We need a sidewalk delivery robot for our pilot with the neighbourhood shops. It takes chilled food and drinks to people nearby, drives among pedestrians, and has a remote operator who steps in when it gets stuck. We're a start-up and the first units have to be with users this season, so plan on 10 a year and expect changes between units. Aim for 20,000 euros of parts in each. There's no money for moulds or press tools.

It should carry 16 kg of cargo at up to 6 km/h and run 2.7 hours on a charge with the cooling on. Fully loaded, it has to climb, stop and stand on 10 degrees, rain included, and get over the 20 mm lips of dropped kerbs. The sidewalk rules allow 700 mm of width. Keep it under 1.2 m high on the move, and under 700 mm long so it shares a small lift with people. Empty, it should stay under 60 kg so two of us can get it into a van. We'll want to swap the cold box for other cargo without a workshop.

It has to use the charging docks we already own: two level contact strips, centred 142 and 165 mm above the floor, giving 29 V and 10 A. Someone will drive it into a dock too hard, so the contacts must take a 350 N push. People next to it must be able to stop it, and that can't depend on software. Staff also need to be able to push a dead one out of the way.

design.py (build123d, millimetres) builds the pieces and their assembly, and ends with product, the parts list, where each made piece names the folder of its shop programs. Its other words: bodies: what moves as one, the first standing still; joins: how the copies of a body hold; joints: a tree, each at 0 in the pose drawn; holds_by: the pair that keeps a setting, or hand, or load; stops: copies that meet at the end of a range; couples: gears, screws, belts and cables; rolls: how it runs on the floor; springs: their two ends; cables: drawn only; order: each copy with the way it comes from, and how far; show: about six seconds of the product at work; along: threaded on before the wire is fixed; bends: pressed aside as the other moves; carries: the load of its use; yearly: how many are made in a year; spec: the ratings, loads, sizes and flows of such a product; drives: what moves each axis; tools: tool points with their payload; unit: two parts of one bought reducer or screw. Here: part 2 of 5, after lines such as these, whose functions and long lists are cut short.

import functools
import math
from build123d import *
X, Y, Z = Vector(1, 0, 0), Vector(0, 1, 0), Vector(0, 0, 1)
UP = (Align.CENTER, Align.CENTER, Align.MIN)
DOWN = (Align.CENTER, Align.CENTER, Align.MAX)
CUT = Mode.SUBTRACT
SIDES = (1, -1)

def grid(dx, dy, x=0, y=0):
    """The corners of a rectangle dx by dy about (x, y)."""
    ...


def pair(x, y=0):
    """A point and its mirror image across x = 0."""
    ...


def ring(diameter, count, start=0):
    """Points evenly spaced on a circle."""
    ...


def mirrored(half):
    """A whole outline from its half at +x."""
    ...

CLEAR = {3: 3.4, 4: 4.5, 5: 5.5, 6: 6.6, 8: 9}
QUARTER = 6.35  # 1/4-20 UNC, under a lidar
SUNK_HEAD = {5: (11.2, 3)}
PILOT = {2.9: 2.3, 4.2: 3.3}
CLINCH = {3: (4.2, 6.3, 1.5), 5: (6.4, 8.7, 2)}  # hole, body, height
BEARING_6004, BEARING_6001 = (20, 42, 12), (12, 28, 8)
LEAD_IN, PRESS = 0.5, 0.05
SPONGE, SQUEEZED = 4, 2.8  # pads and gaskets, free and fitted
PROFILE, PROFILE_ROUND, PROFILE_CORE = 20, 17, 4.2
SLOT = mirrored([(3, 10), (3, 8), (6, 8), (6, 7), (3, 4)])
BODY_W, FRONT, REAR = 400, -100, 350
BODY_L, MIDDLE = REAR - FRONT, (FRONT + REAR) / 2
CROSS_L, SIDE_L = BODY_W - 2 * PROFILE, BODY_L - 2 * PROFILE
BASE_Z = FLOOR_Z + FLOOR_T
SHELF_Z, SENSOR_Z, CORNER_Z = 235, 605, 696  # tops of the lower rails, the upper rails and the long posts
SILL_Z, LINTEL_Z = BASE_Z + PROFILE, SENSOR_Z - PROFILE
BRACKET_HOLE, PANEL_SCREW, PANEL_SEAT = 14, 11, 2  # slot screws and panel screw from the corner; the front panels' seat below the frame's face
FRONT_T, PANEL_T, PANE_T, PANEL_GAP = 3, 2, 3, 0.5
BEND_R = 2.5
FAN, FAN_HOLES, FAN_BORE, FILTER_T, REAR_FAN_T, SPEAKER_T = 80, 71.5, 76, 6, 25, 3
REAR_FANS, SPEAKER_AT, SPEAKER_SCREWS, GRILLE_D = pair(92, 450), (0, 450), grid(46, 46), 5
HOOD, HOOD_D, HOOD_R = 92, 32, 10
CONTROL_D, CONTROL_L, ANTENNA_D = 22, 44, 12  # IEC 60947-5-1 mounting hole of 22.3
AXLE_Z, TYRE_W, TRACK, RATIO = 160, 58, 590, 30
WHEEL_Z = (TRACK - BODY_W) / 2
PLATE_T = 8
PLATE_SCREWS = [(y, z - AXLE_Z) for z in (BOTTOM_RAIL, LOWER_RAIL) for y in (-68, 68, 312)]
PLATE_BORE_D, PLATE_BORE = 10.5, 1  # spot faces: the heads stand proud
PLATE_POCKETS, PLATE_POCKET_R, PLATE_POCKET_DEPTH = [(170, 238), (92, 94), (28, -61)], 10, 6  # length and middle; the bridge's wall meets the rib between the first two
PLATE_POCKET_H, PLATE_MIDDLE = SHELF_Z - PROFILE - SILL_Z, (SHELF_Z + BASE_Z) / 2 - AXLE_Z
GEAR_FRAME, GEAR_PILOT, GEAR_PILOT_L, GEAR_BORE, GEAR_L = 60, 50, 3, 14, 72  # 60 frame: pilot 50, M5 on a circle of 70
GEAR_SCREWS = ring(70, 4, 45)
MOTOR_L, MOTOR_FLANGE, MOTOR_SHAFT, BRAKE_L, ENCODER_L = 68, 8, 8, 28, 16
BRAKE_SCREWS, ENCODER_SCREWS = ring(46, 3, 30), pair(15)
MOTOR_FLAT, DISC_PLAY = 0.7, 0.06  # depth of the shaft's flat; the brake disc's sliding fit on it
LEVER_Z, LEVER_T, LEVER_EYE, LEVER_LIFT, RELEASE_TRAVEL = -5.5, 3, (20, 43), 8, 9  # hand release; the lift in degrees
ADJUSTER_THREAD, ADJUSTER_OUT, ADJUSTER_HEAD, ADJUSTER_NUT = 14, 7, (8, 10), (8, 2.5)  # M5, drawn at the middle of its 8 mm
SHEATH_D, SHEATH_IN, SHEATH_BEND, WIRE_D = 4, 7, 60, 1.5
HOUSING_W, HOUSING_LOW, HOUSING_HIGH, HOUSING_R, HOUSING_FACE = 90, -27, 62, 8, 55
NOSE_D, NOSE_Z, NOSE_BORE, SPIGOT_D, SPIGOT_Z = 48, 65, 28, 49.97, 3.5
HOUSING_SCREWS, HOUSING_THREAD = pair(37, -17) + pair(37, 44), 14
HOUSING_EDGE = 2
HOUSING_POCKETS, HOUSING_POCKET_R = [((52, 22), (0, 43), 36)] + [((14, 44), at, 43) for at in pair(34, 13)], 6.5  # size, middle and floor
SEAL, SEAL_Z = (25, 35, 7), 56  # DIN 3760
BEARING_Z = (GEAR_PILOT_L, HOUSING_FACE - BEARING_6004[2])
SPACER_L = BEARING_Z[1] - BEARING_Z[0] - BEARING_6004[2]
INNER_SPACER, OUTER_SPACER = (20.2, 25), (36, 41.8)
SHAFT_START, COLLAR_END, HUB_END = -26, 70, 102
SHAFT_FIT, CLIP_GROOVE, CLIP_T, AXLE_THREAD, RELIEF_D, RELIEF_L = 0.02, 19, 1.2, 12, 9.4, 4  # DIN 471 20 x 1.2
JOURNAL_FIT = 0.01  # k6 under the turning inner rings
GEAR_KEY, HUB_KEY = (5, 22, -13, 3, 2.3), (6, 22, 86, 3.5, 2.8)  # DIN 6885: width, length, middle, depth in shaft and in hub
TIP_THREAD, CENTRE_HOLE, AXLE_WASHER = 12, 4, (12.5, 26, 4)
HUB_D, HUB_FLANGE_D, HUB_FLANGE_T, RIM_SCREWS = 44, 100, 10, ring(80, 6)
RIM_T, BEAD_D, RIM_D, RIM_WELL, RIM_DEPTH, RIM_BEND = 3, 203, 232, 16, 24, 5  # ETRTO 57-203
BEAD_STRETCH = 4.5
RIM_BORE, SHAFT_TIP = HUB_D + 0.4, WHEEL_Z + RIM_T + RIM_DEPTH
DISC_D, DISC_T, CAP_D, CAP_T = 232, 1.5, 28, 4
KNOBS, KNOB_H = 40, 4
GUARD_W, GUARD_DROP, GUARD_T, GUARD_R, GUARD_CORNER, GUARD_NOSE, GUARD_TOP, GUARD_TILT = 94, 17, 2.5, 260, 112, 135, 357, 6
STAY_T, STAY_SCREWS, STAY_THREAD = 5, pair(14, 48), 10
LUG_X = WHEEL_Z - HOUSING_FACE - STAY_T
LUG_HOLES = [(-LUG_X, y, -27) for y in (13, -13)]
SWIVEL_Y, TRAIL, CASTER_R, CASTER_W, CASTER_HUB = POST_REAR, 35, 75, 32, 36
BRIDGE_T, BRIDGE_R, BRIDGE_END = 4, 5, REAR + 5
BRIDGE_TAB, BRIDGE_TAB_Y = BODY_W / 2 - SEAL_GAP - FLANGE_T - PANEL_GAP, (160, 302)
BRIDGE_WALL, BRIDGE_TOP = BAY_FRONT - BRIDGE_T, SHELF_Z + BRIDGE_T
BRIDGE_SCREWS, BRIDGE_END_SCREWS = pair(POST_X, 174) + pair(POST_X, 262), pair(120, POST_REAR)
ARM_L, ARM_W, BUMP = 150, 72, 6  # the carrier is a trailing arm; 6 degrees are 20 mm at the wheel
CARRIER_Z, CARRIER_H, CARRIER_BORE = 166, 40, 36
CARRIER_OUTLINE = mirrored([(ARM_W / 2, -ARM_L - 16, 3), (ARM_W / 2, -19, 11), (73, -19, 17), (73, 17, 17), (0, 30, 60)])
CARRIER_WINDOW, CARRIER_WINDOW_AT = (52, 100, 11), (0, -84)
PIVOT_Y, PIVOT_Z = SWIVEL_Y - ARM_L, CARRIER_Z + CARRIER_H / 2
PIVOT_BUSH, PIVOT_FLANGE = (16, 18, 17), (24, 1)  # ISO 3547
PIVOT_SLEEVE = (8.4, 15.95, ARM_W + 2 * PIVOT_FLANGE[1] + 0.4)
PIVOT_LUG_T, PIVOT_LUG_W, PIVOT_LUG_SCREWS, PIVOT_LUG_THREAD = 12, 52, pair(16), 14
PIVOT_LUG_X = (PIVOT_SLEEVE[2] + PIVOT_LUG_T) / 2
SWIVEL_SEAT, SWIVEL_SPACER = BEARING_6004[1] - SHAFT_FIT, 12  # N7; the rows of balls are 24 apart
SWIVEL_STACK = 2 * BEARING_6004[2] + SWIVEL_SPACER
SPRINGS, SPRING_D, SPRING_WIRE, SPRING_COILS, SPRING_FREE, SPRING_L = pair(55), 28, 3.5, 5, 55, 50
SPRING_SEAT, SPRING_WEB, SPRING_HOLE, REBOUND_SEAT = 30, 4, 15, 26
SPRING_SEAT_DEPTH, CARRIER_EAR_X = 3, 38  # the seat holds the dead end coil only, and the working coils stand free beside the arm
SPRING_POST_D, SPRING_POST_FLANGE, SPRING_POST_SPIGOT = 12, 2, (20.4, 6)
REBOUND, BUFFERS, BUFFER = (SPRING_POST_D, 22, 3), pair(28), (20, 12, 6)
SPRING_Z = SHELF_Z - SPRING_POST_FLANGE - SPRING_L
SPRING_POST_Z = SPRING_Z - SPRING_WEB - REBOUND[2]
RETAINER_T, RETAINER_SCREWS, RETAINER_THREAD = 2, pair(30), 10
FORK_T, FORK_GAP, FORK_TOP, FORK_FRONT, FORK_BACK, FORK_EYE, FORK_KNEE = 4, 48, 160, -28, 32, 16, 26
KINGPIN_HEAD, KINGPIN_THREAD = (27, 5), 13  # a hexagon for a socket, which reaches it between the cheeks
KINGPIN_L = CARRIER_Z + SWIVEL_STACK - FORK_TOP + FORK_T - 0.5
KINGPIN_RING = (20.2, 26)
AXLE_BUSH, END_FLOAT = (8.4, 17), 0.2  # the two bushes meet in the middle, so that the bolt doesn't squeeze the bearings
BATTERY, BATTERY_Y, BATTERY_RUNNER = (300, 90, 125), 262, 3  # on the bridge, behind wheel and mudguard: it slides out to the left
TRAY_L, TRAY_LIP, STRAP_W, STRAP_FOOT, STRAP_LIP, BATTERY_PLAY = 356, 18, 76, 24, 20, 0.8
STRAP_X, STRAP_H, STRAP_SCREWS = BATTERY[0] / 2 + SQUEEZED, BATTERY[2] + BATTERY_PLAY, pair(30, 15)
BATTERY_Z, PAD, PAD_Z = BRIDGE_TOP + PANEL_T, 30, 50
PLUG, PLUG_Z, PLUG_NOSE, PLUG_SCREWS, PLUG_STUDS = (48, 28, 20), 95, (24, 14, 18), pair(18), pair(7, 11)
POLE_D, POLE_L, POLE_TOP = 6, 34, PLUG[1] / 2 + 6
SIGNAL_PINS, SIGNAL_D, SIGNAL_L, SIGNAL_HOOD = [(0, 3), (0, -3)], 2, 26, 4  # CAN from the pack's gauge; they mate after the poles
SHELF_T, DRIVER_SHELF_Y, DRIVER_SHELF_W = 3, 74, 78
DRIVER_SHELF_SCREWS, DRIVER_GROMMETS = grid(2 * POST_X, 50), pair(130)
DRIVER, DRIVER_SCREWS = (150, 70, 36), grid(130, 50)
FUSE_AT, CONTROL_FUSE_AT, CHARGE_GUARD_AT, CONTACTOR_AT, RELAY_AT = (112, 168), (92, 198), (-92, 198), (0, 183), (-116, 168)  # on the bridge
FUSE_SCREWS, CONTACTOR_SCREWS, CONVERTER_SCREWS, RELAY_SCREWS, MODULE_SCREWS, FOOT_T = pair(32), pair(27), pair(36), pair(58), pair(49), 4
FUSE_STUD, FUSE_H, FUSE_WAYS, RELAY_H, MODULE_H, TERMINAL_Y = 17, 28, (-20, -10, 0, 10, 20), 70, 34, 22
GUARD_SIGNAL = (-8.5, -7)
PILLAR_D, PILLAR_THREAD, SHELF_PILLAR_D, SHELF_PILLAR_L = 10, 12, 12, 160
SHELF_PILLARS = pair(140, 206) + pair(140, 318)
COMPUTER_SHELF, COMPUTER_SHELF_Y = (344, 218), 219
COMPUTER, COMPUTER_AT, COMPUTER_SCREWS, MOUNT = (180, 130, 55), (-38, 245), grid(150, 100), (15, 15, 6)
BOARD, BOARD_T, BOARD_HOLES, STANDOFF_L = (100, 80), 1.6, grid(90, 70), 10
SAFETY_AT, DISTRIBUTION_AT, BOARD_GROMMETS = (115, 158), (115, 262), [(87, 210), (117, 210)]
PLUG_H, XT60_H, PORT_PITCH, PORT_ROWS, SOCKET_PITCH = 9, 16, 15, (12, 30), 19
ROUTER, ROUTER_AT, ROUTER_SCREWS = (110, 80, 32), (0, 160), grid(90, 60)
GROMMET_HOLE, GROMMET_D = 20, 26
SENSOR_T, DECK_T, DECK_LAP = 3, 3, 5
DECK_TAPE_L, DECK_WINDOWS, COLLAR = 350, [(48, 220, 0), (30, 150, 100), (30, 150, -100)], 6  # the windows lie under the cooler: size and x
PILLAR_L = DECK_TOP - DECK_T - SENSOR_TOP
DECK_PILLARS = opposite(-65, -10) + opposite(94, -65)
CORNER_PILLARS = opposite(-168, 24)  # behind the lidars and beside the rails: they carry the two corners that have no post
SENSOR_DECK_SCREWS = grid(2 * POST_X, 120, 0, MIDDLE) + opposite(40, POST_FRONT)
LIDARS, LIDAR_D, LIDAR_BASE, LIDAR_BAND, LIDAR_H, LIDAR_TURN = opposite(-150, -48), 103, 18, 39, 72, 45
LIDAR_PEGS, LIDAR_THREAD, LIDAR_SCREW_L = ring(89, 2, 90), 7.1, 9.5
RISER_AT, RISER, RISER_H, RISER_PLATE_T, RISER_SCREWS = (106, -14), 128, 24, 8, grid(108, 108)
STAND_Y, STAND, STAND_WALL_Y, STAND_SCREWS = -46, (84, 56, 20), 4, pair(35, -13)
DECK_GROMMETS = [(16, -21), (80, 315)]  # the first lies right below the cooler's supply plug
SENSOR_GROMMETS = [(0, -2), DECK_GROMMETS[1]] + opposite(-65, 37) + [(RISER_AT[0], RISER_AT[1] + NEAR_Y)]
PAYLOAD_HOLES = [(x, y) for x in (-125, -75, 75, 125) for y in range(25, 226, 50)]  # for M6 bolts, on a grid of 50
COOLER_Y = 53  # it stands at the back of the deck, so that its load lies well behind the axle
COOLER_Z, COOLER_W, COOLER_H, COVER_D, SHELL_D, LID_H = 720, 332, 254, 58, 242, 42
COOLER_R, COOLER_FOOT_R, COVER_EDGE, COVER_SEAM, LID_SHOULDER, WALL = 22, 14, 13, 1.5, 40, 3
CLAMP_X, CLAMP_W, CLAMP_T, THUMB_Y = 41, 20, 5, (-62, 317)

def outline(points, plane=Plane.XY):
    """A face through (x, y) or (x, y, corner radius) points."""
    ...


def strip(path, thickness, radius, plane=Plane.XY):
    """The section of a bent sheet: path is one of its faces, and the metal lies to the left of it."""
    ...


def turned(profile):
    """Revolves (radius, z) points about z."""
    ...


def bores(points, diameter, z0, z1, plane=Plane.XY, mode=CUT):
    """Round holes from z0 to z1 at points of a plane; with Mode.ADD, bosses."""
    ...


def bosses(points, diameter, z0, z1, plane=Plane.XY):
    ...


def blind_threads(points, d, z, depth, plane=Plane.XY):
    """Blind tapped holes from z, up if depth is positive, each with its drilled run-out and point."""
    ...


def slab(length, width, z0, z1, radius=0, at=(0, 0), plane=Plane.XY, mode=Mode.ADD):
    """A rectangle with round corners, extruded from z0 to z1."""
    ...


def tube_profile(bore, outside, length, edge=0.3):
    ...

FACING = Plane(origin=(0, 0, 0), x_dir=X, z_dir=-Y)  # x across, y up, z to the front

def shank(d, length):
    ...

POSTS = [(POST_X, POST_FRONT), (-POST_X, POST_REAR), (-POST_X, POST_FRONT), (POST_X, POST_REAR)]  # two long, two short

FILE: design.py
def make_fan_hood():
    """Sheds the rain: open below, and toward the panel at z = 0."""
    with BuildPart() as hood:
        for inset, mode in ((0, Mode.ADD), (WALL, CUT)):
            half = HOOD / 2 - inset
            extrude(outline([(-HOOD / 2, 0), (half, 0), (half, HOOD_D - inset, HOOD_R - inset), (-HOOD / 2, HOOD_D - inset)], Plane.YZ), half, both=True, mode=mode)
        bosses(grid(FAN_HOLES, FAN_HOLES), 9, FILTER_T, HOOD_D - WALL + 1)
        bores(grid(FAN_HOLES, FAN_HOLES), PILOT[4.2], FILTER_T, FILTER_T + 16)
    return hood.part


def make_speaker():
    with BuildPart() as speaker:
        slab(56, 56, -SPEAKER_T, 0, 5)
        turned([(0, -SPEAKER_T), (24, -SPEAKER_T), (16, -16), (16, -26), (0, -26)])
        Cone(8, 22, 5, align=DOWN, mode=CUT)
        bores(SPEAKER_SCREWS, CLEAR[3], 0, -SPEAKER_T)
    return speaker.part


def control_barrel():
    """What every 22 mm control has: a bezel on z = 0, a threaded neck and its contacts behind."""
    turned([(0, -CONTROL_L), (9.5, -CONTROL_L), (9.5, -14), (CONTROL_D / 2, -14), (CONTROL_D / 2, 0), (14.5, 0), (14.5, 2), (13, 4), (0, 4)])


def make_stop_button():
    with BuildPart() as button:
        control_barrel()
        turned([(0, 4), (10, 4), (10, 18), (20, 20), (20, 30, 6), (0, 32)])
    return button.part


def make_push_button():
    with BuildPart() as button:
        control_barrel()
        bosses([(0, 0)], 19, 4, 6)
    return button.part


def make_isolator():
    with BuildPart() as isolator:
        control_barrel()
        bosses([(0, 0)], 18, 4, 14)
        slab(9, 44, 14, 28, 4)
    return isolator.part


def make_charge_socket():
    with BuildPart() as socket:
        control_barrel()
        bosses([(0, 0)], 26, 4, 9)  # the cap, shut
        slab(10, 10, 6, 9, 3, (0, -15))
    return socket.part


RELEASE_ROD, RELEASE_COLLAR = 8, (12, -34, -30)  # diameter; diameter, from and to


def make_release_barrel():
    with BuildPart() as barrel:
        control_barrel()
        bores([(0, 0)], RELEASE_ROD + 0.1, RELEASE_COLLAR[1], 4)
        bores([(0, 0)], RELEASE_COLLAR[0] + 0.1, RELEASE_COLLAR[1], RELEASE_COLLAR[2] + RELEASE_TRAVEL)
    return barrel.part


def make_release_handle():
    with BuildPart() as handle:
        bosses([(0, 0)], *RELEASE_COLLAR)
        bosses([(0, 0)], RELEASE_ROD, RELEASE_COLLAR[2], 24)
        slab(56, 14, 22, 34, 6)
    return handle.part


def make_antenna():
    with BuildPart() as antenna:
        turned([(0, -14), (ANTENNA_D / 2, -14), (ANTENNA_D / 2, 0), (9, 0), (9, 4), (7, 5), (7, 26, 3), (0, 26)])
        bosses([(0, 17)], 9, 0, -150, Plane.XZ)
    return antenna.part


# ---------------------------------------------------------------- drives


@functools.cache
def make_right_drive_plate():
    """x runs to the rear from the axle."""
    with BuildPart() as plate:
        slab(SIDE_L, SHELF_Z - BASE_Z, 0, PLATE_T, 5, (MIDDLE, PLATE_MIDDLE))
        for length, middle in PLATE_POCKETS:
            slab(length, PLATE_POCKET_H, 0, PLATE_POCKET_DEPTH, PLATE_POCKET_R, (middle, PLATE_MIDDLE), mode=CUT)
        bores([(0, 0)], GEAR_PILOT, 0, PLATE_T)
        bores(HOUSING_SCREWS, CLEAR[6], 0, PLATE_T)
        with Locations(*[(x, y, PLATE_T) for x, y in GEAR_SCREWS]):
            CounterSinkHole(CLEAR[5] / 2, SUNK_HEAD[5][0] / 2 + 0.2, PLATE_T, 90)
        with Locations(*[(x, y, PLATE_T) for x, y in PLATE_SCREWS]):
            CounterBoreHole(CLEAR[5] / 2, PLATE_BORE_D / 2, PLATE_BORE, PLATE_T)
        with Locations((0, 0, PLATE_T)):
            Cone(GEAR_PILOT / 2, GEAR_PILOT / 2 + LEAD_IN, LEAD_IN, align=DOWN, mode=CUT)
    return plate.part


def make_left_drive_plate():
    with BuildPart() as plate:
        add(make_right_drive_plate())
        mirror(about=Plane.YZ, mode=Mode.REPLACE)
    return plate.part


def make_axle_housing():
    seat, spigot = BEARING_6004[1] / 2, SPIGOT_D / 2
    with BuildPart() as housing:
        slab(HOUSING_W, HOUSING_HIGH - HOUSING_LOW, PLATE_T, HOUSING_FACE, HOUSING_R, (0, (HOUSING_HIGH + HOUSING_LOW) / 2))
        fillet(housing.edges().group_by(Axis.Z)[-1], HOUSING_EDGE)
        turned([(0, SPIGOT_Z), (spigot - LEAD_IN, SPIGOT_Z), (spigot, SPIGOT_Z + LEAD_IN), (spigot, PLATE_T), (NOSE_D / 2, PLATE_T), (NOSE_D / 2, NOSE_Z), (0, NOSE_Z)])
        bore = [(0, SPIGOT_Z), (seat + LEAD_IN, SPIGOT_Z), (seat, SPIGOT_Z + LEAD_IN), (seat, HOUSING_FACE), (SEAL[1] / 2, HOUSING_FACE),
                (SEAL[1] / 2, SEAL_Z + SEAL[2]), (NOSE_BORE / 2, SEAL_Z + SEAL[2]), (NOSE_BORE / 2, NOSE_Z), (0, NOSE_Z)]
        revolve(outline(bore, Plane.XZ), Axis.Z, mode=CUT)
        for size, at, floor in HOUSING_POCKETS:
            slab(*size, PLATE_T, floor, HOUSING_POCKET_R, at, mode=CUT)
        blind_threads(HOUSING_SCREWS, 6, PLATE_T, HOUSING_THREAD)
        blind_threads(STAY_SCREWS, 5, HOUSING_FACE, -STAY_THREAD)
    return housing.part


SEAT_R = BEARING_6004[0] / 2
GEAR_END_R, HUB_SEAT_R, JOURNAL_R = (GEAR_BORE - SHAFT_FIT) / 2, SEAT_R - SHAFT_FIT / 2, SEAT_R + JOURNAL_FIT / 2
HUB_SEAT_END = HUB_END - 1
SHAFT_INBOARD = [(GEAR_END_R - LEAD_IN, SHAFT_START), (GEAR_END_R, SHAFT_START + LEAD_IN), (GEAR_END_R, 0), (JOURNAL_R - 0.3, 0), (JOURNAL_R, 0.3), (JOURNAL_R, HOUSING_FACE),
                 (SEAL[0] / 2 - LEAD_IN, HOUSING_FACE), (SEAL[0] / 2, HOUSING_FACE + 3 * LEAD_IN), (SEAL[0] / 2, COLLAR_END)]
SHAFT_OUTBOARD = [(AXLE_THREAD / 2 - 1.2, SHAFT_TIP), (AXLE_THREAD / 2, SHAFT_TIP - 1.2), (AXLE_THREAD / 2, HUB_SEAT_END), (HUB_SEAT_R - LEAD_IN, HUB_SEAT_END),
                  (HUB_SEAT_R, HUB_SEAT_END - LEAD_IN), (HUB_SEAT_R, COLLAR_END)]
CLIP_Z = BEARING_Z[0] - CLIP_T
KEY_SEATS = [Location(Plane(origin=(radius - key[3], 0, key[2]), x_dir=Z, z_dir=X)) for key, radius in ((GEAR_KEY, GEAR_BORE / 2), (HUB_KEY, SEAT_R))]


def groove(z0, z1, floor_d, outside_d):
    revolve(outline([(floor_d / 2, z0), (outside_d / 2, z0), (outside_d / 2, z1), (floor_d / 2, z1)], Plane.XZ), Axis.Z, mode=CUT)


def make_wheel_shaft():
    with BuildPart() as shaft:
        turned([(0, SHAFT_START + CENTRE_HOLE / 2 / math.tan(math.radians(30))), (CENTRE_HOLE / 2, SHAFT_START)] + SHAFT_INBOARD + SHAFT_OUTBOARD[::-1] + [(0, SHAFT_TIP)])
        groove(CLIP_Z - 0.1, BEARING_Z[0], CLIP_GROOVE, 2 * JOURNAL_R)
        groove(HUB_SEAT_END, HUB_SEAT_END + RELIEF_L, RELIEF_D, AXLE_THREAD)
        for key, seat in zip((GEAR_KEY, HUB_KEY), KEY_SEATS):
            with BuildSketch(Plane(seat)):
                SlotOverall(key[1], key[0])
            extrude(amount=key[0], mode=CUT)
        blind_threads([(0, 0)], 5, SHAFT_TIP, -TIP_THREAD)
    return shaft.part


def make_circlip():
    with BuildPart() as clip:
        with BuildSketch():
            Circle(12.2)
            with Locations((11.5, 0)):
                RectangleRounded(5, 10, 2)
            Circle(CLIP_GROOVE / 2, mode=CUT)
            Rectangle(16, 1.5, align=(Align.MIN, Align.CENTER), mode=CUT)
            with Locations((11.8, 2.8), (11.8, -2.8)):
                Circle(1, mode=CUT)
        extrude(amount=CLIP_T)
    return clip.part


def make_shaft_seal():
    a, b, width = SEAL[0] / 2, SEAL[1] / 2, SEAL[2]
    with BuildPart() as seal:
        turned([(b, 0), (b, width), (a + 0.6, width), (a + 0.6, 3), (a - 0.1, 1.8), (a - 0.1, 1.2), (a + 1, 0.5), (a + 2, 0.5), (a + 2, width - 1.5), (b - 1.2, width - 1.5), (b - 1.2, 0)])
    return seal.part


def make_inner_spacer():
    with BuildPart() as spacer:
        turned(tube_profile(*INNER_SPACER, SPACER_L))
    return spacer.part


def make_outer_spacer():
    with BuildPart() as spacer:
        turned(tube_profile(*OUTER_SPACER, SPACER_L))
    return spacer.part


def make_axle_washer():
    with BuildPart() as washer:
        turned(tube_profile(*AXLE_WASHER))
    return washer.part


def keyway(key, bore, z0, z1):
    reach = bore / 2 + key[4]
    slab(reach, key[0], z0, z1, at=(reach / 2, 0), mode=CUT)


def flatted(z0, z1, mode, play=0):
    """The motor's shaft with its flat, or the hole for it."""
    with BuildSketch(Plane.XY.offset(z0)) as section:
        Circle((MOTOR_SHAFT + play) / 2)
        with Locations((MOTOR_SHAFT - MOTOR_FLAT + play / 2, 0)):
            Rectangle(MOTOR_SHAFT, MOTOR_SHAFT, mode=CUT)
    extrude(section.sketch, z1 - z0, mode=mode)


def make_gearbox_case():
    with BuildPart() as case:
        turned([(18.5, GEAR_PILOT_L), (SPIGOT_D / 2 - LEAD_IN, GEAR_PILOT_L), (SPIGOT_D / 2, GEAR_PILOT_L - LEAD_IN), (SPIGOT_D / 2, 0), (29.5, 0), (29.5, -GEAR_L), (0, -GEAR_L), (0, -1), (18.5, -1)])
        for z0 in (-10, -GEAR_L):
            slab(GEAR_FRAME, GEAR_FRAME, z0, z0 + 10, 6)
        for d, z0, z1 in ((37, -1, 0), (26, -30, -1), (48, -60, -30), (16, -GEAR_L, -60), (38, -GEAR_L, 2.5 - GEAR_L)):
            bores([(0, 0)], d, z0, z1)
        bores(GEAR_SCREWS, 5, 0, -10)
        bores(GEAR_SCREWS, 4, -GEAR_L, 10 - GEAR_L)
    return case.part


def make_gearbox_output():
    with BuildPart() as carrier:
        turned([(GEAR_BORE / 2, -28), (GEAR_BORE / 2, -2), (GEAR_BORE / 2 + LEAD_IN, -1.5), (12.95, -1.5), (12.95, -30.2), (23, -30.2), (23, -45), (0, -45), (0, -28)])
        keyway(GEAR_KEY, GEAR_BORE, -28, 0)
    return carrier.part


def make_gearbox_input():
    with BuildPart() as sun:
        turned([(0, -45.5), (11, -45.5), (11, -59.8), (7.95, -59.8), (7.95, 3 - GEAR_L), (0, 3 - GEAR_L)])
        flatted(-GEAR_L, -50, CUT)
    return sun.part


def make_motor_stator():
    """z = 0 is the flange that bears on the gearbox."""
    with BuildPart() as stator:
        slab(GEAR_FRAME, GEAR_FRAME, -MOTOR_FLANGE, 0, 6)
        bosses([(0, 0)], 37.9, 0, 2)
        bosses([(0, 0)], 58, -MOTOR_L, -MOTOR_FLANGE)
        slab(18, 12, -56, -38, 2, (0, 31))
        bores([(0, 0)], 33, -58, -10)
        bores([(0, 0)], MOTOR_SHAFT + 0.1, -MOTOR_L, 2)
        bores(GEAR_SCREWS, CLEAR[4], -MOTOR_FLANGE, 0)
        bores(BRAKE_SCREWS, 3, -MOTOR_L, 9 - MOTOR_L)
    return stator.part


def make_motor_rotor():
    with BuildPart() as rotor:
        flatted(-MOTOR_L - BRAKE_L - ENCODER_L + 3, 21, Mode.ADD)
        bosses([(0, 0)], MOTOR_SHAFT, -MOTOR_L, 2)
        bosses([(0, 0)], 32, -57.8, -10.2)
    return rotor.part


def make_brake_body():
    with BuildPart() as brake:
        bosses([(0, 0)], 56, -BRAKE_L, 0)
        slab(10, 8, -24, -14, 2, (0, 29))
        extrude(outline([(4, 24), (22, 15), (25, 48, 4), (15, 48, 4)], Plane.XY.offset(-BRAKE_L)), LEVER_T, dir=Z)  # carries the release cable's adjuster
        bores([LEVER_EYE], 5, -BRAKE_L, LEVER_T - BRAKE_L)
        bores([(0, 0)], 36, -8, -2)
        bores([(0, 0)], MOTOR_SHAFT + 2, -BRAKE_L, 0)
        bores(BRAKE_SCREWS, CLEAR[3], -BRAKE_L, 0)
        bores(ENCODER_SCREWS, 3, -BRAKE_L, 7 - BRAKE_L)
        for s in SIDES:
            bores([(0, LEVER_Z)], 4.1, s * 24, s * 28, Plane.YZ)
    return brake.part


def make_brake_lever():
    """A yoke on two pins, which lifts the armature as its head is drawn toward the encoder."""
    low, high = LEVER_Z - LEVER_T / 2, LEVER_Z + LEVER_T / 2
    with BuildPart() as lever:
        extrude(outline(mirrored([(35, -4, 2), (35, 20, 12), (25, 36, 4), (25, 48, 4)]), Plane.XY.offset(low)), LEVER_T)
        slab(58, 58, low, high, 28, mode=CUT)
        for s in SIDES:
            bosses([(0, LEVER_Z)], 4, s * 24.5, s * 34, Plane.YZ)
        bores([LEVER_EYE], 2.5, low, high)
    return lever.part


def make_cable_adjuster():
    """A hollow screw whose knurled head holds the end of the sheath; z = 0 is the underside of the head."""
    (head, height), socket, bore = ADJUSTER_HEAD, (SHEATH_D + 0.2) / 2, (WIRE_D + 0.7) / 2
    with BuildPart() as adjuster:
        turned([(bore, -ADJUSTER_THREAD)] + shank(5, ADJUSTER_THREAD)[1:] + [(2.5, 0), (head / 2, 0), (head / 2, height - LEAD_IN), (head / 2 - LEAD_IN, height),
                                                                             (socket, height), (socket, height - SHEATH_IN), (bore, height - SHEATH_IN)])
    return adjuster.part


def make_brake_disc():
    """The shaft's flat turns it; it floats along the shaft, shut in by the brake, so that both linings come free when the brake lifts."""
    with BuildPart() as disc:
        bosses([(0, 0)], 35, -7.8, -2.2)
        flatted(-8, 0, CUT, DISC_PLAY)
        chamfer(disc.faces().sort_by(Axis.Z)[-1].inner_wires()[0].edges(), LEAD_IN)
    return disc.part


def make_encoder_case():
    with BuildPart() as case:
        bosses([(0, 0)], 38, -ENCODER_L, 0)
        slab(12, 10, -13, -3, 2, (0, 20))
        bores([(0, 0)], 23, -11, -4)
        bores([(0, 0)], MOTOR_SHAFT + 2, 2 - ENCODER_L, 0)
        bores(ENCODER_SCREWS, CLEAR[3], -ENCODER_L, 0)
    return case.part


def make_encoder_disc():
    with BuildPart() as disc:
        bosses([(0, 0)], 22, -10.8, -4.2)
        flatted(-11, 0, CUT)
    return disc.part


HUB_FACE = WHEEL_Z - RIM_T
HUB_OUTBOARD = [(HUB_D / 2 - LEAD_IN, HUB_END), (HUB_D / 2, HUB_END - LEAD_IN), (HUB_D / 2, HUB_FACE), (HUB_FLANGE_D / 2 - LEAD_IN, HUB_FACE), (HUB_FLANGE_D / 2, HUB_FACE - LEAD_IN), (HUB_FLANGE_D / 2, HUB_FACE - HUB_FLANGE_T)]
HUB_INBOARD = [(16, COLLAR_END), (17, COLLAR_END + 1), (HUB_D / 2, HUB_FACE - HUB_FLANGE_T), (HUB_FLANGE_D / 2, HUB_FACE - HUB_FLANGE_T)]


def make_wheel_hub():
    with BuildPart() as hub:
        turned([(SEAT_R, HUB_END)] + HUB_OUTBOARD + HUB_INBOARD[-2::-1] + [(SEAT_R + LEAD_IN, COLLAR_END), (SEAT_R, COLLAR_END + LEAD_IN)])
        keyway(HUB_KEY, 2 * SEAT_R, COLLAR_END, HUB_END)
        bores(RIM_SCREWS, 6, HUB_FACE - HUB_FLANGE_T, HUB_FACE)
    return hub.part


RIM_INSIDE = [(RIM_BORE / 2, 0), (BEAD_D / 2 - RIM_T, 0), (BEAD_D / 2 - RIM_T, RIM_WELL), (RIM_D / 2 - 1.5, RIM_DEPTH)]


def make_rim_half():
    """A spun dish; z = 0 is the inside of its web."""
    with BuildPart() as rim:
        revolve(strip(RIM_INSIDE[::-1], RIM_T, RIM_BEND, Plane.XZ), Axis.Z)
        bores(RIM_SCREWS, CLEAR[6], -RIM_T, 0)
    return rim.part


def make_tyre():
    """12 1/2 x 2 1/4 with a block tread, about z."""
    bead, half, crown = (BEAD_D - BEAD_STRETCH) / 2, TYRE_W / 2, AXLE_Z - KNOB_H
    centre = crown - half + 1
    with BuildPart() as tyre:
        with BuildSketch(Plane.XZ):
            with BuildLine():
                Polyline((centre, half - 1), (121, 27), (116, 24.3), (104, 18.2), (bead, 11), (bead, 0))
                RadiusArc((crown, 0), (centre, half - 1), -(half - 1))
                mirror(about=Plane.XZ)
            make_face()
        revolve(axis=Axis.Z)
        blocks = []
        for low, high, shift in ((-13, 13, 0), (24, 52, 0.5), (-52, -24, 0.5), (62, 84, 0), (-84, -62, 0)):
            corners = [(centre + r * math.cos(math.radians(a)), max(-half, min(half, r * math.sin(math.radians(a))))) for r, a in ((24, low), (32.8, low), (32.8, high), (24, high))]
            with BuildPart(mode=Mode.PRIVATE) as knob:
                extrude(outline([(min(r, AXLE_Z), z) for r, z in corners], Plane.XZ), 7, both=True)
            blocks += [Rot(0, 0, (k + shift) * 360 / KNOBS) * knob.part for k in range(KNOBS)]
        add(blocks)
    return tyre.part


def make_wheel_disc():
    with BuildPart() as disc:
        Cylinder(DISC_D / 2, DISC_T, align=UP)
        bores([(0, 0)], CLEAR[5], 0, DISC_T)
    return disc.part


CAP_SINK = SUNK_HEAD[5][0] / 2


def make_hub_cap():
    with BuildPart() as cap:
        turned([(CLEAR[5] / 2, 0), (CAP_D / 2, 0), (CAP_D / 2, CAP_T - 2), (CAP_D / 2 - 3, CAP_T), (CAP_SINK, CAP_T), (CLEAR[5] / 2, CAP_T - CAP_SINK + CLEAR[5] / 2)])
    return cap.part


def make_mudguard():
    """The origin is the top of the crown; x runs across the tyre, and the lug hangs at -x."""
    half, spine = GUARD_W / 2, Axis((0, 0, -GUARD_R), X)
    with BuildPart() as guard:
        with BuildSketch(Plane.XZ, mode=Mode.PRIVATE) as band:
            with BuildLine():
                ThreePointArc((-half, -GUARD_DROP), (0, 0), (half, -GUARD_DROP))
                ThreePointArc((-half, -GUARD_DROP - 3.2), (0, -GUARD_T), (half, -GUARD_DROP - 3.2))
                for x in (-half, half):
                    Line((x, -GUARD_DROP), (x, -GUARD_DROP - 3.2))
            make_face()
        revolve(band.sketch.rotate(spine, -40), spine, 80)
        with BuildSketch():
            with BuildLine():
                for s in SIDES:
                    ThreePointArc((-half - 1, s * GUARD_CORNER), (0, s * GUARD_NOSE), (half + 1, s * GUARD_CORNER))
                    Line((s * (half + 1), -GUARD_CORNER), (s * (half + 1), GUARD_CORNER))
            make_face()
        extrude(amount=-100, mode=Mode.INTERSECT)
        lug = outline([(-LUG_X, -34), (8.5 - LUG_X, -34), (8.5 - LUG_X, -6), (-LUG_X, -10)], Plane.XZ)
        revolve(lug.rotate(spine, -5), spine, 10)
        bores([p[1:] for p in LUG_HOLES], 5, -LUG_X, 8.5 - LUG_X, Plane.YZ)
    return guard.part


GUARD_LEAN = Pos(0, 0, GUARD_TOP) * Rot(-GUARD_TILT, 0, 0)
STAY_HOLES = [(p.Y, p.Z - AXLE_Z) for p in ((GUARD_LEAN * Pos(*hole)).position for hole in LUG_HOLES)]


def make_mudguard_stay():
    (rear, low), (front, high) = STAY_HOLES
    with BuildPart() as stay:
        extrude(outline([(-24, 38, 5), (24, 38, 5), (rear + 8, low + 8, 5), (front - 8, high + 8, 5)]), STAY_T)
        bores(STAY_SCREWS, CLEAR[5], 0, STAY_T)
        bores(STAY_HOLES, CLEAR[4], 0, STAY_T)
    return stay.part


# ---------------------------------------------------------------- caster

PIVOT_LUG_HOLES = [(s * PIVOT_LUG_X, PIVOT_Y + y) for s in SIDES for y, _ in PIVOT_LUG_SCREWS]
SPRING_POST_HOLES, BUFFER_HOLES = ([(x, SWIVEL_Y + y) for x, y in points] for points in (SPRINGS, BUFFERS))
STRAP_HOLES = [(s * (STRAP_X + x), BATTERY_Y + y) for s in SIDES for y, x in STRAP_SCREWS]
POWER_UNITS = [(at, FUSE_SCREWS) for at in (FUSE_AT, CONTROL_FUSE_AT, CHARGE_GUARD_AT)] + [(CONTACTOR_AT, CONTACTOR_SCREWS), (RELAY_AT, RELAY_SCREWS)]
POWER_HOLES = [(at[0] + x, at[1] + y) for at, screws in POWER_UNITS for x, y in screws]
BRIDGE_HALF, BRIDGE_EAR = CROSS_L / 2 - PANEL_GAP, BODY_W / 2 - PANEL_GAP
BRIDGE_PLAN = [(BRIDGE_HALF, BRIDGE_TAB_Y[0]), (BRIDGE_TAB, BRIDGE_TAB_Y[0], 3), (BRIDGE_TAB, BRIDGE_TAB_Y[1], 3), (BRIDGE_HALF, BRIDGE_TAB_Y[1], 3), (BRIDGE_HALF, BRIDGE_END, 3)]
BRIDGE_EARS = [(BRIDGE_HALF, BASE_Z), (BRIDGE_HALF, SILL_Z + 1), (BRIDGE_EAR, SILL_Z + 1), (BRIDGE_EAR, SHELF_Z - PROFILE - 1), (BRIDGE_HALF, SHELF_Z - PROFILE - 1)]
BRIDGE_HOLES = {5: BRIDGE_END_SCREWS + SHELF_PILLARS + SPRING_POST_HOLES, 6: PIVOT_LUG_HOLES}


def make_caster_bridge():
    """Roof and front wall of the caster's bay, drawn at its place; its edges and the slots that pass them are stopped with silicone."""
    flat_y, flat_z = BRIDGE_WALL + BRIDGE_T + BRIDGE_R, SHELF_Z - BRIDGE_R
    with BuildPart() as bridge:
        extrude(strip([(flat_y + 1, BRIDGE_TOP), (BRIDGE_WALL, BRIDGE_TOP), (BRIDGE_WALL, flat_z - 1)], BRIDGE_T, BRIDGE_R, Plane.YZ), BRIDGE_HALF, both=True)
        extrude(outline(mirrored([(BRIDGE_HALF, flat_y)] + BRIDGE_PLAN), Plane.XY.offset(SHELF_Z)), BRIDGE_T)
        extrude(outline(mirrored(BRIDGE_EARS + [(BRIDGE_HALF, flat_z)]), Plane.XZ.offset(-BRIDGE_WALL)), BRIDGE_T, dir=Y)
        for screw, points in BRIDGE_HOLES.items():
            bores(points, CLEAR[screw], SHELF_Z, BRIDGE_TOP)
        bores(BRIDGE_SCREWS, CLEAR[5], SHELF_Z, BRIDGE_TOP)
        bores(BUFFER_HOLES + STRAP_HOLES, 5, SHELF_Z, BRIDGE_TOP)
        bores(POWER_HOLES, 4, SHELF_Z, BRIDGE_TOP)
    return bridge.part


PIVOT_LUG_H = SHELF_Z - PIVOT_Z


def make_pivot_lug():
    """The origin is the pivot; y runs up to the bridge."""
    with BuildPart() as lug:
        extrude(outline(mirrored([(10, -14, 10), (PIVOT_LUG_W / 2, PIVOT_LUG_H - 22, 10), (PIVOT_LUG_W / 2, PIVOT_LUG_H)])), PIVOT_LUG_T)
        bores([(0, 0)], PIVOT_SLEEVE[0], 0, PIVOT_LUG_T)
        blind_threads([(x, PIVOT_LUG_T / 2) for x, _ in PIVOT_LUG_SCREWS], 6, -PIVOT_LUG_H, PIVOT_LUG_THREAD, Plane.XZ)
    return lug.part


def make_pivot_sleeve():
    """The bolt clamps it between the lugs, and the arm swings on it."""
    with BuildPart() as sleeve:
        turned(tube_profile(*PIVOT_SLEEVE, LEAD_IN))
    return sleeve.part

def make_pivot_bush():
    """z = 0 is the side of the arm."""
    (bore, outside, length), (flange, thickness) = PIVOT_BUSH, PIVOT_FLANGE
    with BuildPart() as bush:
        bosses([(0, 0)], outside + PRESS, thickness - length, 0)
        bosses([(0, 0)], flange, 0, thickness)
        bores([(0, 0)], bore, thickness - length, thickness)
    return bush.part


def mouths(points, diameter):
    """Lead-in chamfers on the face z = 0."""
    with Locations(*points):
        Cone(diameter / 2 + LEAD_IN, diameter / 2, LEAD_IN, align=UP, mode=CUT)


SPRING_FLOOR = SPRING_Z - CARRIER_Z
CARRIER_EAR_H = SPRING_FLOOR + SPRING_SEAT_DEPTH


def make_caster_carrier():
    """The origin lies on the swivel's axis, and the arm reaches forward to its pivot."""
    with BuildPart() as carrier:
        extrude(outline(CARRIER_OUTLINE), CARRIER_H)
        slab(*CARRIER_WINDOW[:2], 0, CARRIER_H, CARRIER_WINDOW[2], CARRIER_WINDOW_AT, mode=CUT)
        bores([(-ARM_L, CARRIER_H / 2)], PIVOT_BUSH[1], -ARM_W / 2, ARM_W / 2, Plane.YZ)
        bores([(0, 0)], SWIVEL_SEAT, 0, SWIVEL_STACK)
        bores([(0, 0)], CARRIER_BORE, 0, CARRIER_H)
        mouths([(0, 0)], SWIVEL_SEAT)
        for s in SIDES:
            slab(ARM_W, ARM_W, CARRIER_EAR_H, CARRIER_H, at=(s * (CARRIER_EAR_X + ARM_W / 2), 0), mode=CUT)
        bores(SPRINGS, SPRING_SEAT, SPRING_FLOOR, CARRIER_EAR_H)
        with Locations(*[(x, y, CARRIER_EAR_H) for x, y in SPRINGS]):
            Cone(SPRING_SEAT / 2, SPRING_SEAT / 2 + LEAD_IN, LEAD_IN, align=DOWN, mode=CUT)
        bores(SPRINGS, SPRING_HOLE, 0, CARRIER_H)
        bores(SPRINGS, REBOUND_SEAT, 0, SPRING_FLOOR - SPRING_WEB)
        blind_threads(RETAINER_SCREWS, 4, 0, RETAINER_THREAD)
    return carrier.part


SPRING_POST_L = SHELF_Z - SPRING_POST_Z
SPRING_TOP, SPIGOT_R = SPRING_POST_L - SPRING_POST_FLANGE, SPRING_POST_SPIGOT[0] / 2
SPRING_POST_PROFILE = [(SPRING_POST_D / 2 - LEAD_IN, 0), (SPRING_POST_D / 2, LEAD_IN), (SPRING_POST_D / 2, SPRING_TOP - SPRING_POST_SPIGOT[1]), (SPIGOT_R - 1, SPRING_TOP - SPRING_POST_SPIGOT[1]),
                       (SPIGOT_R, SPRING_TOP - SPRING_POST_SPIGOT[1] + 1), (SPIGOT_R, SPRING_TOP), (SPRING_D / 2, SPRING_TOP), (SPRING_D / 2, SPRING_POST_L)]


def make_spring_post():
    """Seats the spring's upper end; its stem passes the arm with room all round, and carries the rebound washer."""
    with BuildPart() as post:
        turned([(CLEAR[5] / 2, 0)] + SPRING_POST_PROFILE + [(CLEAR[5] / 2, SPRING_POST_L)])
    return post.part


def make_caster_spring():
    with BuildPart() as spring:
        Cylinder(SPRING_D / 2, SPRING_L, align=UP)
        bores([(0, 0)], SPRING_D - 2 * SPRING_WIRE, 0, SPRING_L)
    return spring.part


def make_bump_buffer():
    """Hangs from z = 0 by its stud."""
    diameter, height, stud = BUFFER
    with BuildPart() as buffer:
        turned([(0, -height), (diameter / 2, -height), (diameter / 2, 0), (2.5, 0), (2.5, stud), (0, stud)])
    return buffer.part


def make_swivel_inner_spacer():
    with BuildPart() as spacer:
        turned(tube_profile(*INNER_SPACER, SWIVEL_SPACER))
    return spacer.part


def make_swivel_outer_spacer():
    with BuildPart() as spacer:
        turned(tube_profile(*OUTER_SPACER, SWIVEL_SPACER))
    return spacer.part


def make_bearing_retainer():
    with BuildPart() as retainer:
        extrude(outline([(39, -12, 8), (39, 12, 8), (0, 32, 26), (-39, 12, 8), (-39, -12, 8), (0, -32, 26)]), RETAINER_T)
        bores([(0, 0)], CARRIER_BORE, 0, RETAINER_T)
        bores(RETAINER_SCREWS, CLEAR[4], 0, RETAINER_T)
    return retainer.part


KINGPIN_TIP = KINGPIN_L + KINGPIN_THREAD
KINGPIN_PROFILE = [(AXLE_THREAD / 2 - 1.2, KINGPIN_TIP), (AXLE_THREAD / 2, KINGPIN_TIP - 1.2), (AXLE_THREAD / 2, KINGPIN_L), (HUB_SEAT_R - LEAD_IN, KINGPIN_L),
                   (HUB_SEAT_R, KINGPIN_L - LEAD_IN), (HUB_SEAT_R, 0)]
KINGPIN_CORNERS = KINGPIN_HEAD[0] / math.cos(math.pi / 6)


def make_kingpin():
    with BuildPart() as pin:
        turned([(0, KINGPIN_TIP)] + KINGPIN_PROFILE + [(0, 0)])
        extrude(outline(ring(KINGPIN_CORNERS, 6)), -KINGPIN_HEAD[1])
        groove(KINGPIN_L, KINGPIN_L + RELIEF_L, RELIEF_D, AXLE_THREAD)
    return pin.part


def make_kingpin_ring():
    with BuildPart() as spacer:
        turned(tube_profile(*KINGPIN_RING, CARRIER_Z - FORK_TOP))
    return spacer.part


FORK_DROP = FORK_TOP - CASTER_R
FORK_BORE = 2 * SEAT_R + 0.3


def make_fork_crown():
    with BuildPart() as crown:
        slab(FORK_GAP, FORK_BACK - FORK_FRONT, 0, FORK_T, at=(0, (FORK_FRONT + FORK_BACK) / 2))
        bores([(0, 0)], FORK_BORE, 0, FORK_T)
    return crown.part


def make_fork_cheek():
    """x to the rear, y up from the top of the crown; the cheek stops half way up the crown's edge, which leaves a corner for the weld."""
    top, foot = -FORK_T / 2, -FORK_DROP - FORK_EYE
    with BuildPart() as cheek:
        extrude(outline([(FORK_FRONT, top), (FORK_FRONT, -FORK_KNEE, 20), (TRAIL - FORK_EYE + 4, foot, 12), (TRAIL + FORK_EYE + 2, foot, 14), (FORK_BACK, -FORK_KNEE, 20), (FORK_BACK, top)]), FORK_T)
        bores([(TRAIL, -FORK_DROP)], AXLE_BUSH[0], 0, FORK_T)
    return cheek.part


def make_caster_wheel():
    seat, hub, shoulder = (BEARING_6001[1] - PRESS) / 2, CASTER_HUB / 2, CASTER_HUB / 2 - BEARING_6001[2]
    half = [(seat - 2, shoulder), (seat, shoulder), (seat, hub), (20, hub), (22, 5), (52, 5), (54, CASTER_W / 2), (CASTER_R, CASTER_W / 2, 9)]
    with BuildPart() as wheel:
        turned(half + [(p[0], -p[1], *p[2:]) for p in reversed(half)])
    return wheel.part


AXLE_BUSH_R, AXLE_SHOULDER = (BEARING_6001[0] - SHAFT_FIT) / 2, CASTER_HUB / 2 + END_FLOAT
AXLE_BUSH_PROFILE = [(AXLE_BUSH_R - LEAD_IN, 0), (AXLE_BUSH_R, LEAD_IN), (AXLE_BUSH_R, AXLE_SHOULDER), (AXLE_BUSH[1] / 2, AXLE_SHOULDER), (AXLE_BUSH[1] / 2, FORK_GAP / 2)]


def make_axle_bush():
    with BuildPart() as bush:
        turned([(AXLE_BUSH[0] / 2, 0)] + AXLE_BUSH_PROFILE + [(AXLE_BUSH[0] / 2, FORK_GAP / 2)])
    return bush.part


# ---------------------------------------------------------------- supply and electronics


ENDWISE = Plane(origin=(0, 0, 0), x_dir=Y, z_dir=X)  # x to the rear, y up, z to the right


def make_battery():
    """On two runners, with a socket in its right end, a grip in its left end and a handle on top."""
    length, width, height = BATTERY
    with BuildPart() as battery:
        slab(length, width, BATTERY_RUNNER, height)
        fillet(battery.edges(), 5)
        for s in SIDES:
            slab(length - 20, 10, 0, BATTERY_RUNNER, 3, (0, s * 32))
        slab(140, 22, height, height + 10, 4)
        slab(110, 22, height, height + 7, mode=CUT)
        slab(PLUG_NOSE[0] + 0.4, PLUG_NOSE[1] + 0.4, length / 2 - PLUG_NOSE[2], length / 2, 3, (0, PLUG_Z), ENDWISE, CUT)
        bores([(x, PLUG_Z) for x, _ in PLUG_STUDS], POLE_D, length / 2 - POLE_L, length / 2, ENDWISE)
        bores([(x, PLUG_Z + y) for x, y in SIGNAL_PINS], SIGNAL_D, length / 2 - SIGNAL_L, length / 2, ENDWISE)
        slab(70, 24, -length / 2, 22 - length / 2, 6, (0, PLUG_Z), ENDWISE, CUT)
        slab(70, 38, 5 - length / 2, 22 - length / 2, 6, (0, PLUG_Z + 7), ENDWISE, CUT)
    return battery.part


def make_plug_pole():
    """A pin for the battery's socket, and the stud for its lead."""
    stud_z = PLUG_STUDS[0][1]
    with BuildPart() as pole:
        turned([(0, -POLE_L), (POLE_D / 2 - 1, -POLE_L), (POLE_D / 2, 2 - POLE_L), (POLE_D / 2, stud_z + POLE_D / 2), (0, stud_z + POLE_D / 2)])
        bosses([(0, stud_z)], POLE_D - 1, 0, -POLE_TOP, Plane.XZ)
    return pole.part


def make_signal_pin():
    with BuildPart() as pin:
        turned([(0, -SIGNAL_L), (SIGNAL_D / 4, -SIGNAL_L), (SIGNAL_D / 2, 1 - SIGNAL_L), (SIGNAL_D / 2, PLUG[2]), (0, PLUG[2])])
        bosses([(0, 0)], 2 * SIGNAL_D, 6, 12)  # the collar that the insulator holds
    return pin.part


def make_battery_plug():
    """Mates as the battery is pushed home; z = 0 lies on the outside of the strap."""
    width, height, depth = PLUG
    with BuildPart() as plug:
        slab(width, height, 0, depth, 3)
        slab(*PLUG_NOSE[:2], -PLUG_NOSE[2], 0, 3)
        bosses(PLUG_STUDS, 10, -height / 2, -POLE_TOP, Plane.XZ)
        with Locations(*[(x, 0) for x, _ in PLUG_STUDS]):
            add(make_plug_pole(), mode=CUT)
        bosses([(0, 0)], 11, depth, depth + SIGNAL_HOOD)
        with Locations(*SIGNAL_PINS):
            add(make_signal_pin(), mode=CUT)
        bores(PLUG_SCREWS, 4, 0, 8)
    return plug.part


TRAY_HALF = BATTERY[1] / 2 + BATTERY_PLAY + PANEL_T
TRAY_PATH = [(-TRAY_HALF, TRAY_LIP), (-TRAY_HALF, 0), (TRAY_HALF, 0), (TRAY_HALF, TRAY_LIP)]
TRAY_HOLES = [(x, y - BATTERY_Y) for x, y in STRAP_HOLES]
STRAP_PATH = [(-STRAP_LIP, STRAP_H), (0, STRAP_H), (0, 0), (STRAP_FOOT, 0)]
STRAP_WINDOW = (PLUG_NOSE[0] + 1, PLUG_NOSE[1] + 1, 3)


def make_battery_tray():
    with BuildPart() as tray:
        extrude(strip(TRAY_PATH, PANEL_T, BEND_R, Plane.YZ), TRAY_L / 2, both=True)
        bores(TRAY_HOLES, CLEAR[5], 0, PANEL_T)
    return tray.part


def make_battery_strap():
    """One at each end: its lip holds the battery down, and its pad holds it endwise."""
    with BuildPart() as strap:
        extrude(strip(STRAP_PATH, PANEL_T, BEND_R, Plane.XZ), STRAP_W / 2, both=True)
        bores([(x, y) for y, x in STRAP_SCREWS], CLEAR[5], 0, PANEL_T)
        slab(*STRAP_WINDOW[:2], 0, PANEL_T, STRAP_WINDOW[2], (0, PLUG_Z), ENDWISE, CUT)
        bores([(x, PLUG_Z) for x, _ in PLUG_SCREWS], CLEAR[4], 0, PANEL_T, ENDWISE)
    return strap.part


def make_battery_pad():
    """Sponge, squeezed between strap and battery."""
    with BuildPart() as pad:
        slab(PAD, PAD, 0, SPONGE, 2)
    return pad.part


def make_driver_shelf():
    with BuildPart() as shelf:
        slab(2 * BRIDGE_TAB, DRIVER_SHELF_W, 0, SHELF_T, 3)
        bores(DRIVER_SHELF_SCREWS, CLEAR[5], 0, SHELF_T)
        bores(DRIVER_SCREWS, CLEAR[4], 0, SHELF_T)
        bores(DRIVER_GROMMETS, GROMMET_HOLE, 0, SHELF_T)
        slab(106, 44, 0, SHELF_T, 8, mode=CUT)
        for at in pair(96) + pair(164):
            slab(28, 44, 0, SHELF_T, 8, at, mode=CUT)
    return shelf.part


def make_motor_driver():
    length, width, height = DRIVER
    with BuildPart() as driver:
        slab(length, width, 0, height - 10, 4)
        for k in range(-6, 7):
            slab(2.5, width - 8, height - 10, height, at=(10 * k, 0))
        for s in SIDES:
            slab(10, 50, 6, 24, 1, (s * (length / 2 + 5), 0))
        slab(90, 6, 6, 22, 1, (0, width / 2 + 3))
        bores(DRIVER_SCREWS, 4, 0, 8)
    return driver.part


def footed(length, width, screws):
    slab(length, width, 0, FOOT_T, 4)
    bores(screws, CLEAR[4], 0, FOOT_T)


def make_fuse_holder():
    with BuildPart() as holder:
        footed(76, 24, FUSE_SCREWS)
        slab(52, 22, FOOT_T, FUSE_H - 6, 4)
        bosses(pair(FUSE_STUD), 10, FUSE_H - 6, FUSE_H)
    return holder.part


def make_fuse_block():
    """Plus, three fused ways that each have their own minus, and the minus bus."""
    with BuildPart() as block:
        footed(76, 24, FUSE_SCREWS)
        slab(52, 22, FOOT_T, FUSE_H - 6, 4)
        for x in FUSE_WAYS:
            slab(8, 14, FUSE_H - 6, FUSE_H, 1, (x, 0))
    return block.part


def make_charge_guard():
    """One outlet, an inlet each for the socket and the dock, and a plug that tells which inlet is live."""
    with BuildPart() as guard:
        add(make_fuse_holder())
        bosses([(0, 0)], 10, FUSE_H - 6, FUSE_H)
        slab(6, 5, FUSE_H - 6, FUSE_H, 1, GUARD_SIGNAL)
    return guard.part


def make_stop_relay():
    with BuildPart() as relay:
        footed(128, 24, RELAY_SCREWS)
        slab(92, 22.5, FOOT_T, RELAY_H - 10, 2)
        slab(80, 14, RELAY_H - 10, RELAY_H, 1)
    return relay.part


def make_contactor():
    with BuildPart() as contactor:
        footed(66, 30, CONTACTOR_SCREWS)
        bosses([(0, 0)], 42, 0, 44)
        bosses(pair(11), 11, 44, 52)
        slab(22, 12, 12, 22, 1, (0, -22))  # plugs of the coil and of the mirror contact
    return contactor.part


def power_module(length, screws, ribs):
    """A potted case between two feet, with cooling ribs and a terminal strip."""
    footed(length + 24, 60, screws)
    slab(length, 60, FOOT_T, MODULE_H - 8, 3)
    for k in range(ribs):
        slab(3, 36, MODULE_H - 8, MODULE_H - 2, at=(8 * k - 4 * (ribs - 1), -8))
    slab(length - 6, 12, MODULE_H - 8, MODULE_H, 1, (0, TERMINAL_Y))


def make_converter():
    with BuildPart() as converter:
        power_module(60, CONVERTER_SCREWS, 7)
    return converter.part


def make_brake_chopper():
    with BuildPart() as chopper:
        power_module(86, MODULE_SCREWS, 10)
    return chopper.part


def tapped_pillar(diameter, length):
    with BuildPart() as pillar:
        turned(tube_profile(0, diameter, length, LEAD_IN))
        blind_threads([(0, 0)], 5, 0, PILLAR_THREAD)
        blind_threads([(0, 0)], 5, length, -PILLAR_THREAD)
    return pillar.part


def make_pillar():
    return tapped_pillar(PILLAR_D, PILLAR_L)


def make_corner_pillar():
    return tapped_pillar(SHELF_PILLAR_D, PILLAR_L)


def make_shelf_pillar():
    return tapped_pillar(SHELF_PILLAR_D, SHELF_PILLAR_L)


COMPUTER_HOLES = [(COMPUTER_AT[0] + x, COMPUTER_AT[1] + y) for x, y in COMPUTER_SCREWS]
STANDOFF_HOLES = [(at[0] + x, at[1] + y) for at in (SAFETY_AT, DISTRIBUTION_AT) for x, y in BOARD_HOLES]
STANDOFF_D = 4.2


def make_computer_shelf():
    with BuildPart() as shelf:
        slab(*COMPUTER_SHELF, 0, SHELF_T, 8, (0, COMPUTER_SHELF_Y))
        bores(SHELF_PILLARS, CLEAR[5], 0, SHELF_T)
        bores(COMPUTER_HOLES, CLEAR[4], 0, SHELF_T)
        bores(STANDOFF_HOLES, STANDOFF_D, 0, SHELF_T)
        bores(BOARD_GROMMETS, GROMMET_HOLE, 0, SHELF_T)
        slab(124, 110, 0, SHELF_T, 10, COMPUTER_AT, mode=CUT)
        slab(190, 44, 0, SHELF_T, 10, (-55, 148), mode=CUT)
        for at in (SAFETY_AT, DISTRIBUTION_AT):
            slab(66, 50, 0, SHELF_T, 10, at, mode=CUT)
    return shelf.part


def make_computer_mount():
    """A rubber buffer with a tapped foot and a stud."""
    diameter, height, thread = MOUNT
    with BuildPart() as mount:
        turned([(2, 0), (diameter / 2, 0), (diameter / 2, height), (2, height), (2, height + thread), (0, height + thread), (0, thread), (2, thread)])
    return mount.part


def make_computer():
    length, width, height = COMPUTER
    with BuildPart() as computer:
        slab(length, width, 0, height - 12, 6)
        with Locations(*[(10 * k, 0, height - 12) for k in range(-8, 9)]):
            Box(3, width - 12, 12, align=UP)
        with Locations(*[(PORT_PITCH * k, -width / 2 - 4, z) for k in range(-5, 6) for z in PORT_ROWS]):
            Box(12, 8, 9)
        bores(COMPUTER_SCREWS, 4, 0, 8)
    return computer.part


def make_router():
    """Hangs from z = 0; sockets in front, aerial leads and supply behind."""
    length, width, height = ROUTER
    with BuildPart() as router:
        slab(length, width, -height, 0, 4)
        for k in range(-2, 3):
            slab(14, 12, width / 2, width / 2 + 8, 1, (SOCKET_PITCH * k, -height / 2), FACING)
        bosses(pair(35, -height / 2) + [(0, -height / 2)], 9, -width / 2 - 8, -width / 2, FACING)
        bores(ROUTER_SCREWS, 4, 0, -8)
    return router.part


def circuit_board():
    with BuildPart() as board:
        slab(*BOARD, 0, BOARD_T, 3)
        bores(BOARD_HOLES, 3.2, 0, BOARD_T)
    return board.part


def make_safety_board():
    return circuit_board()


def make_distribution_board():
    return circuit_board()


# ---------------------------------------------------------------- sensor gap and deck

LIDAR_SEATS = [Pos(x, y) * Rot(0, 0, LIDAR_TURN + 180 * k) for k, (x, y) in enumerate(LIDARS)]
LIDAR_PEG_HOLES = [tuple((seat * Pos(*peg)).position)[:2] for seat in LIDAR_SEATS for peg in LIDAR_PEGS]
RISER_HOLES = [(RISER_AT[0] + x, RISER_AT[1] + y) for x, y in RISER_SCREWS]
STAND_HOLES = [(x, STAND_Y + y) for x, y in STAND_SCREWS]
ROUTER_HOLES = [(ROUTER_AT[0] + x, ROUTER_AT[1] + y) for x, y in ROUTER_SCREWS]
THUMB_HOLES = [p for y in THUMB_Y for p in pair(CLAMP_X, y)]


def make_sensor_deck():
    """The roof of the electronics bay; its rim is bedded on the rails in silicone."""
    with BuildPart() as deck:
        slab(BODY_W - 2 * PANEL_SEAT, BODY_L - 2 * PANEL_SEAT, 0, SENSOR_T, PROFILE_ROUND - PANEL_SEAT, (0, MIDDLE))
        for post in POSTS[:2]:
            slab(PROFILE + 1, PROFILE + 1, 0, SENSOR_T, 1, post, mode=CUT)
        bores(POSTS[2:] + SENSOR_DECK_SCREWS + DECK_PILLARS + CORNER_PILLARS, CLEAR[5], 0, SENSOR_T)
        bores(LIDARS, CLEAR[6], 0, SENSOR_T)
        bores(LIDAR_PEG_HOLES, 4.3, 0, SENSOR_T)
        bores(RISER_HOLES + STAND_HOLES + ROUTER_HOLES, CLEAR[4], 0, SENSOR_T)
        bores(SENSOR_GROMMETS, GROMMET_HOLE, 0, SENSOR_T)
    return deck.part


def make_post_collar():
    """Closes the sensor deck's notch and the slots of a long post against the rain."""
    with BuildPart() as collar:
        slab(PROFILE + COLLAR - PANEL_SEAT, PROFILE + COLLAR - PANEL_SEAT, 0, SPONGE, 1, (-(COLLAR + PANEL_SEAT) / 2,) * 2)
        with BuildSketch():
            Rectangle(PROFILE, PROFILE)
            for turn in (90, 180):
                Polygon(*SLOT, align=None, rotation=turn, mode=CUT)
        extrude(amount=SPONGE, mode=CUT)
    return collar.part


def make_deck_tape():
    """Squeezed between the top deck and the upper lip of a slot."""
    with BuildPart() as tape:
        slab(DECK_TAPE_L, SPONGE, 0, SPONGE)
    return tape.part


def make_top_deck():
    """Its edges lie on the lower lips of the top rails' slots."""
    with BuildPart() as deck:
        slab(CROSS_L + 2 * DECK_LAP, SIDE_L - 2, 0, DECK_T, 1, (0, MIDDLE))
        slab(CROSS_L - 2, SIDE_L + 2 * DECK_LAP, 0, DECK_T, 1, (0, MIDDLE))
        bores(DECK_PILLARS + CORNER_PILLARS, CLEAR[5], 0, DECK_T)
        bores(DECK_GROMMETS, GROMMET_HOLE, 0, DECK_T)
        bores(THUMB_HOLES, CLINCH[5][0], 0, DECK_T)
        bores(PAYLOAD_HOLES, CLEAR[6], 0, DECK_T)
        for width, length, x in DECK_WINDOWS:
            slab(width, length, 0, DECK_T, 12, (x, COOLER_Y + SHELL_D / 2), mode=CUT)
    return deck.part


def make_lidar_body():
    r, top = LIDAR_D / 2, LIDAR_BASE + LIDAR_BAND
    with BuildPart() as lidar:
        turned([(0, 0), (r, 0, 1.5), (r, LIDAR_BASE), (r - 6, LIDAR_BASE), (r - 6, top), (r, top), (r, LIDAR_H, 4), (0, LIDAR_H)])
        bosses([(0, LIDAR_BASE / 2)], 11, r - 4, r + 6, Plane.YZ)  # lead
        bosses(LIDAR_PEGS, 4, -2.5, 0)
        bores([(0, 0)], QUARTER, 0, LIDAR_THREAD)
    return lidar.part


def make_lidar_window():
    with BuildPart() as window:
        bosses([(0, 0)], LIDAR_D - 2, LIDAR_BASE, LIDAR_BASE + LIDAR_BAND)
        bores([(0, 0)], LIDAR_D - 12, LIDAR_BASE, LIDAR_BASE + LIDAR_BAND)
    return window.part
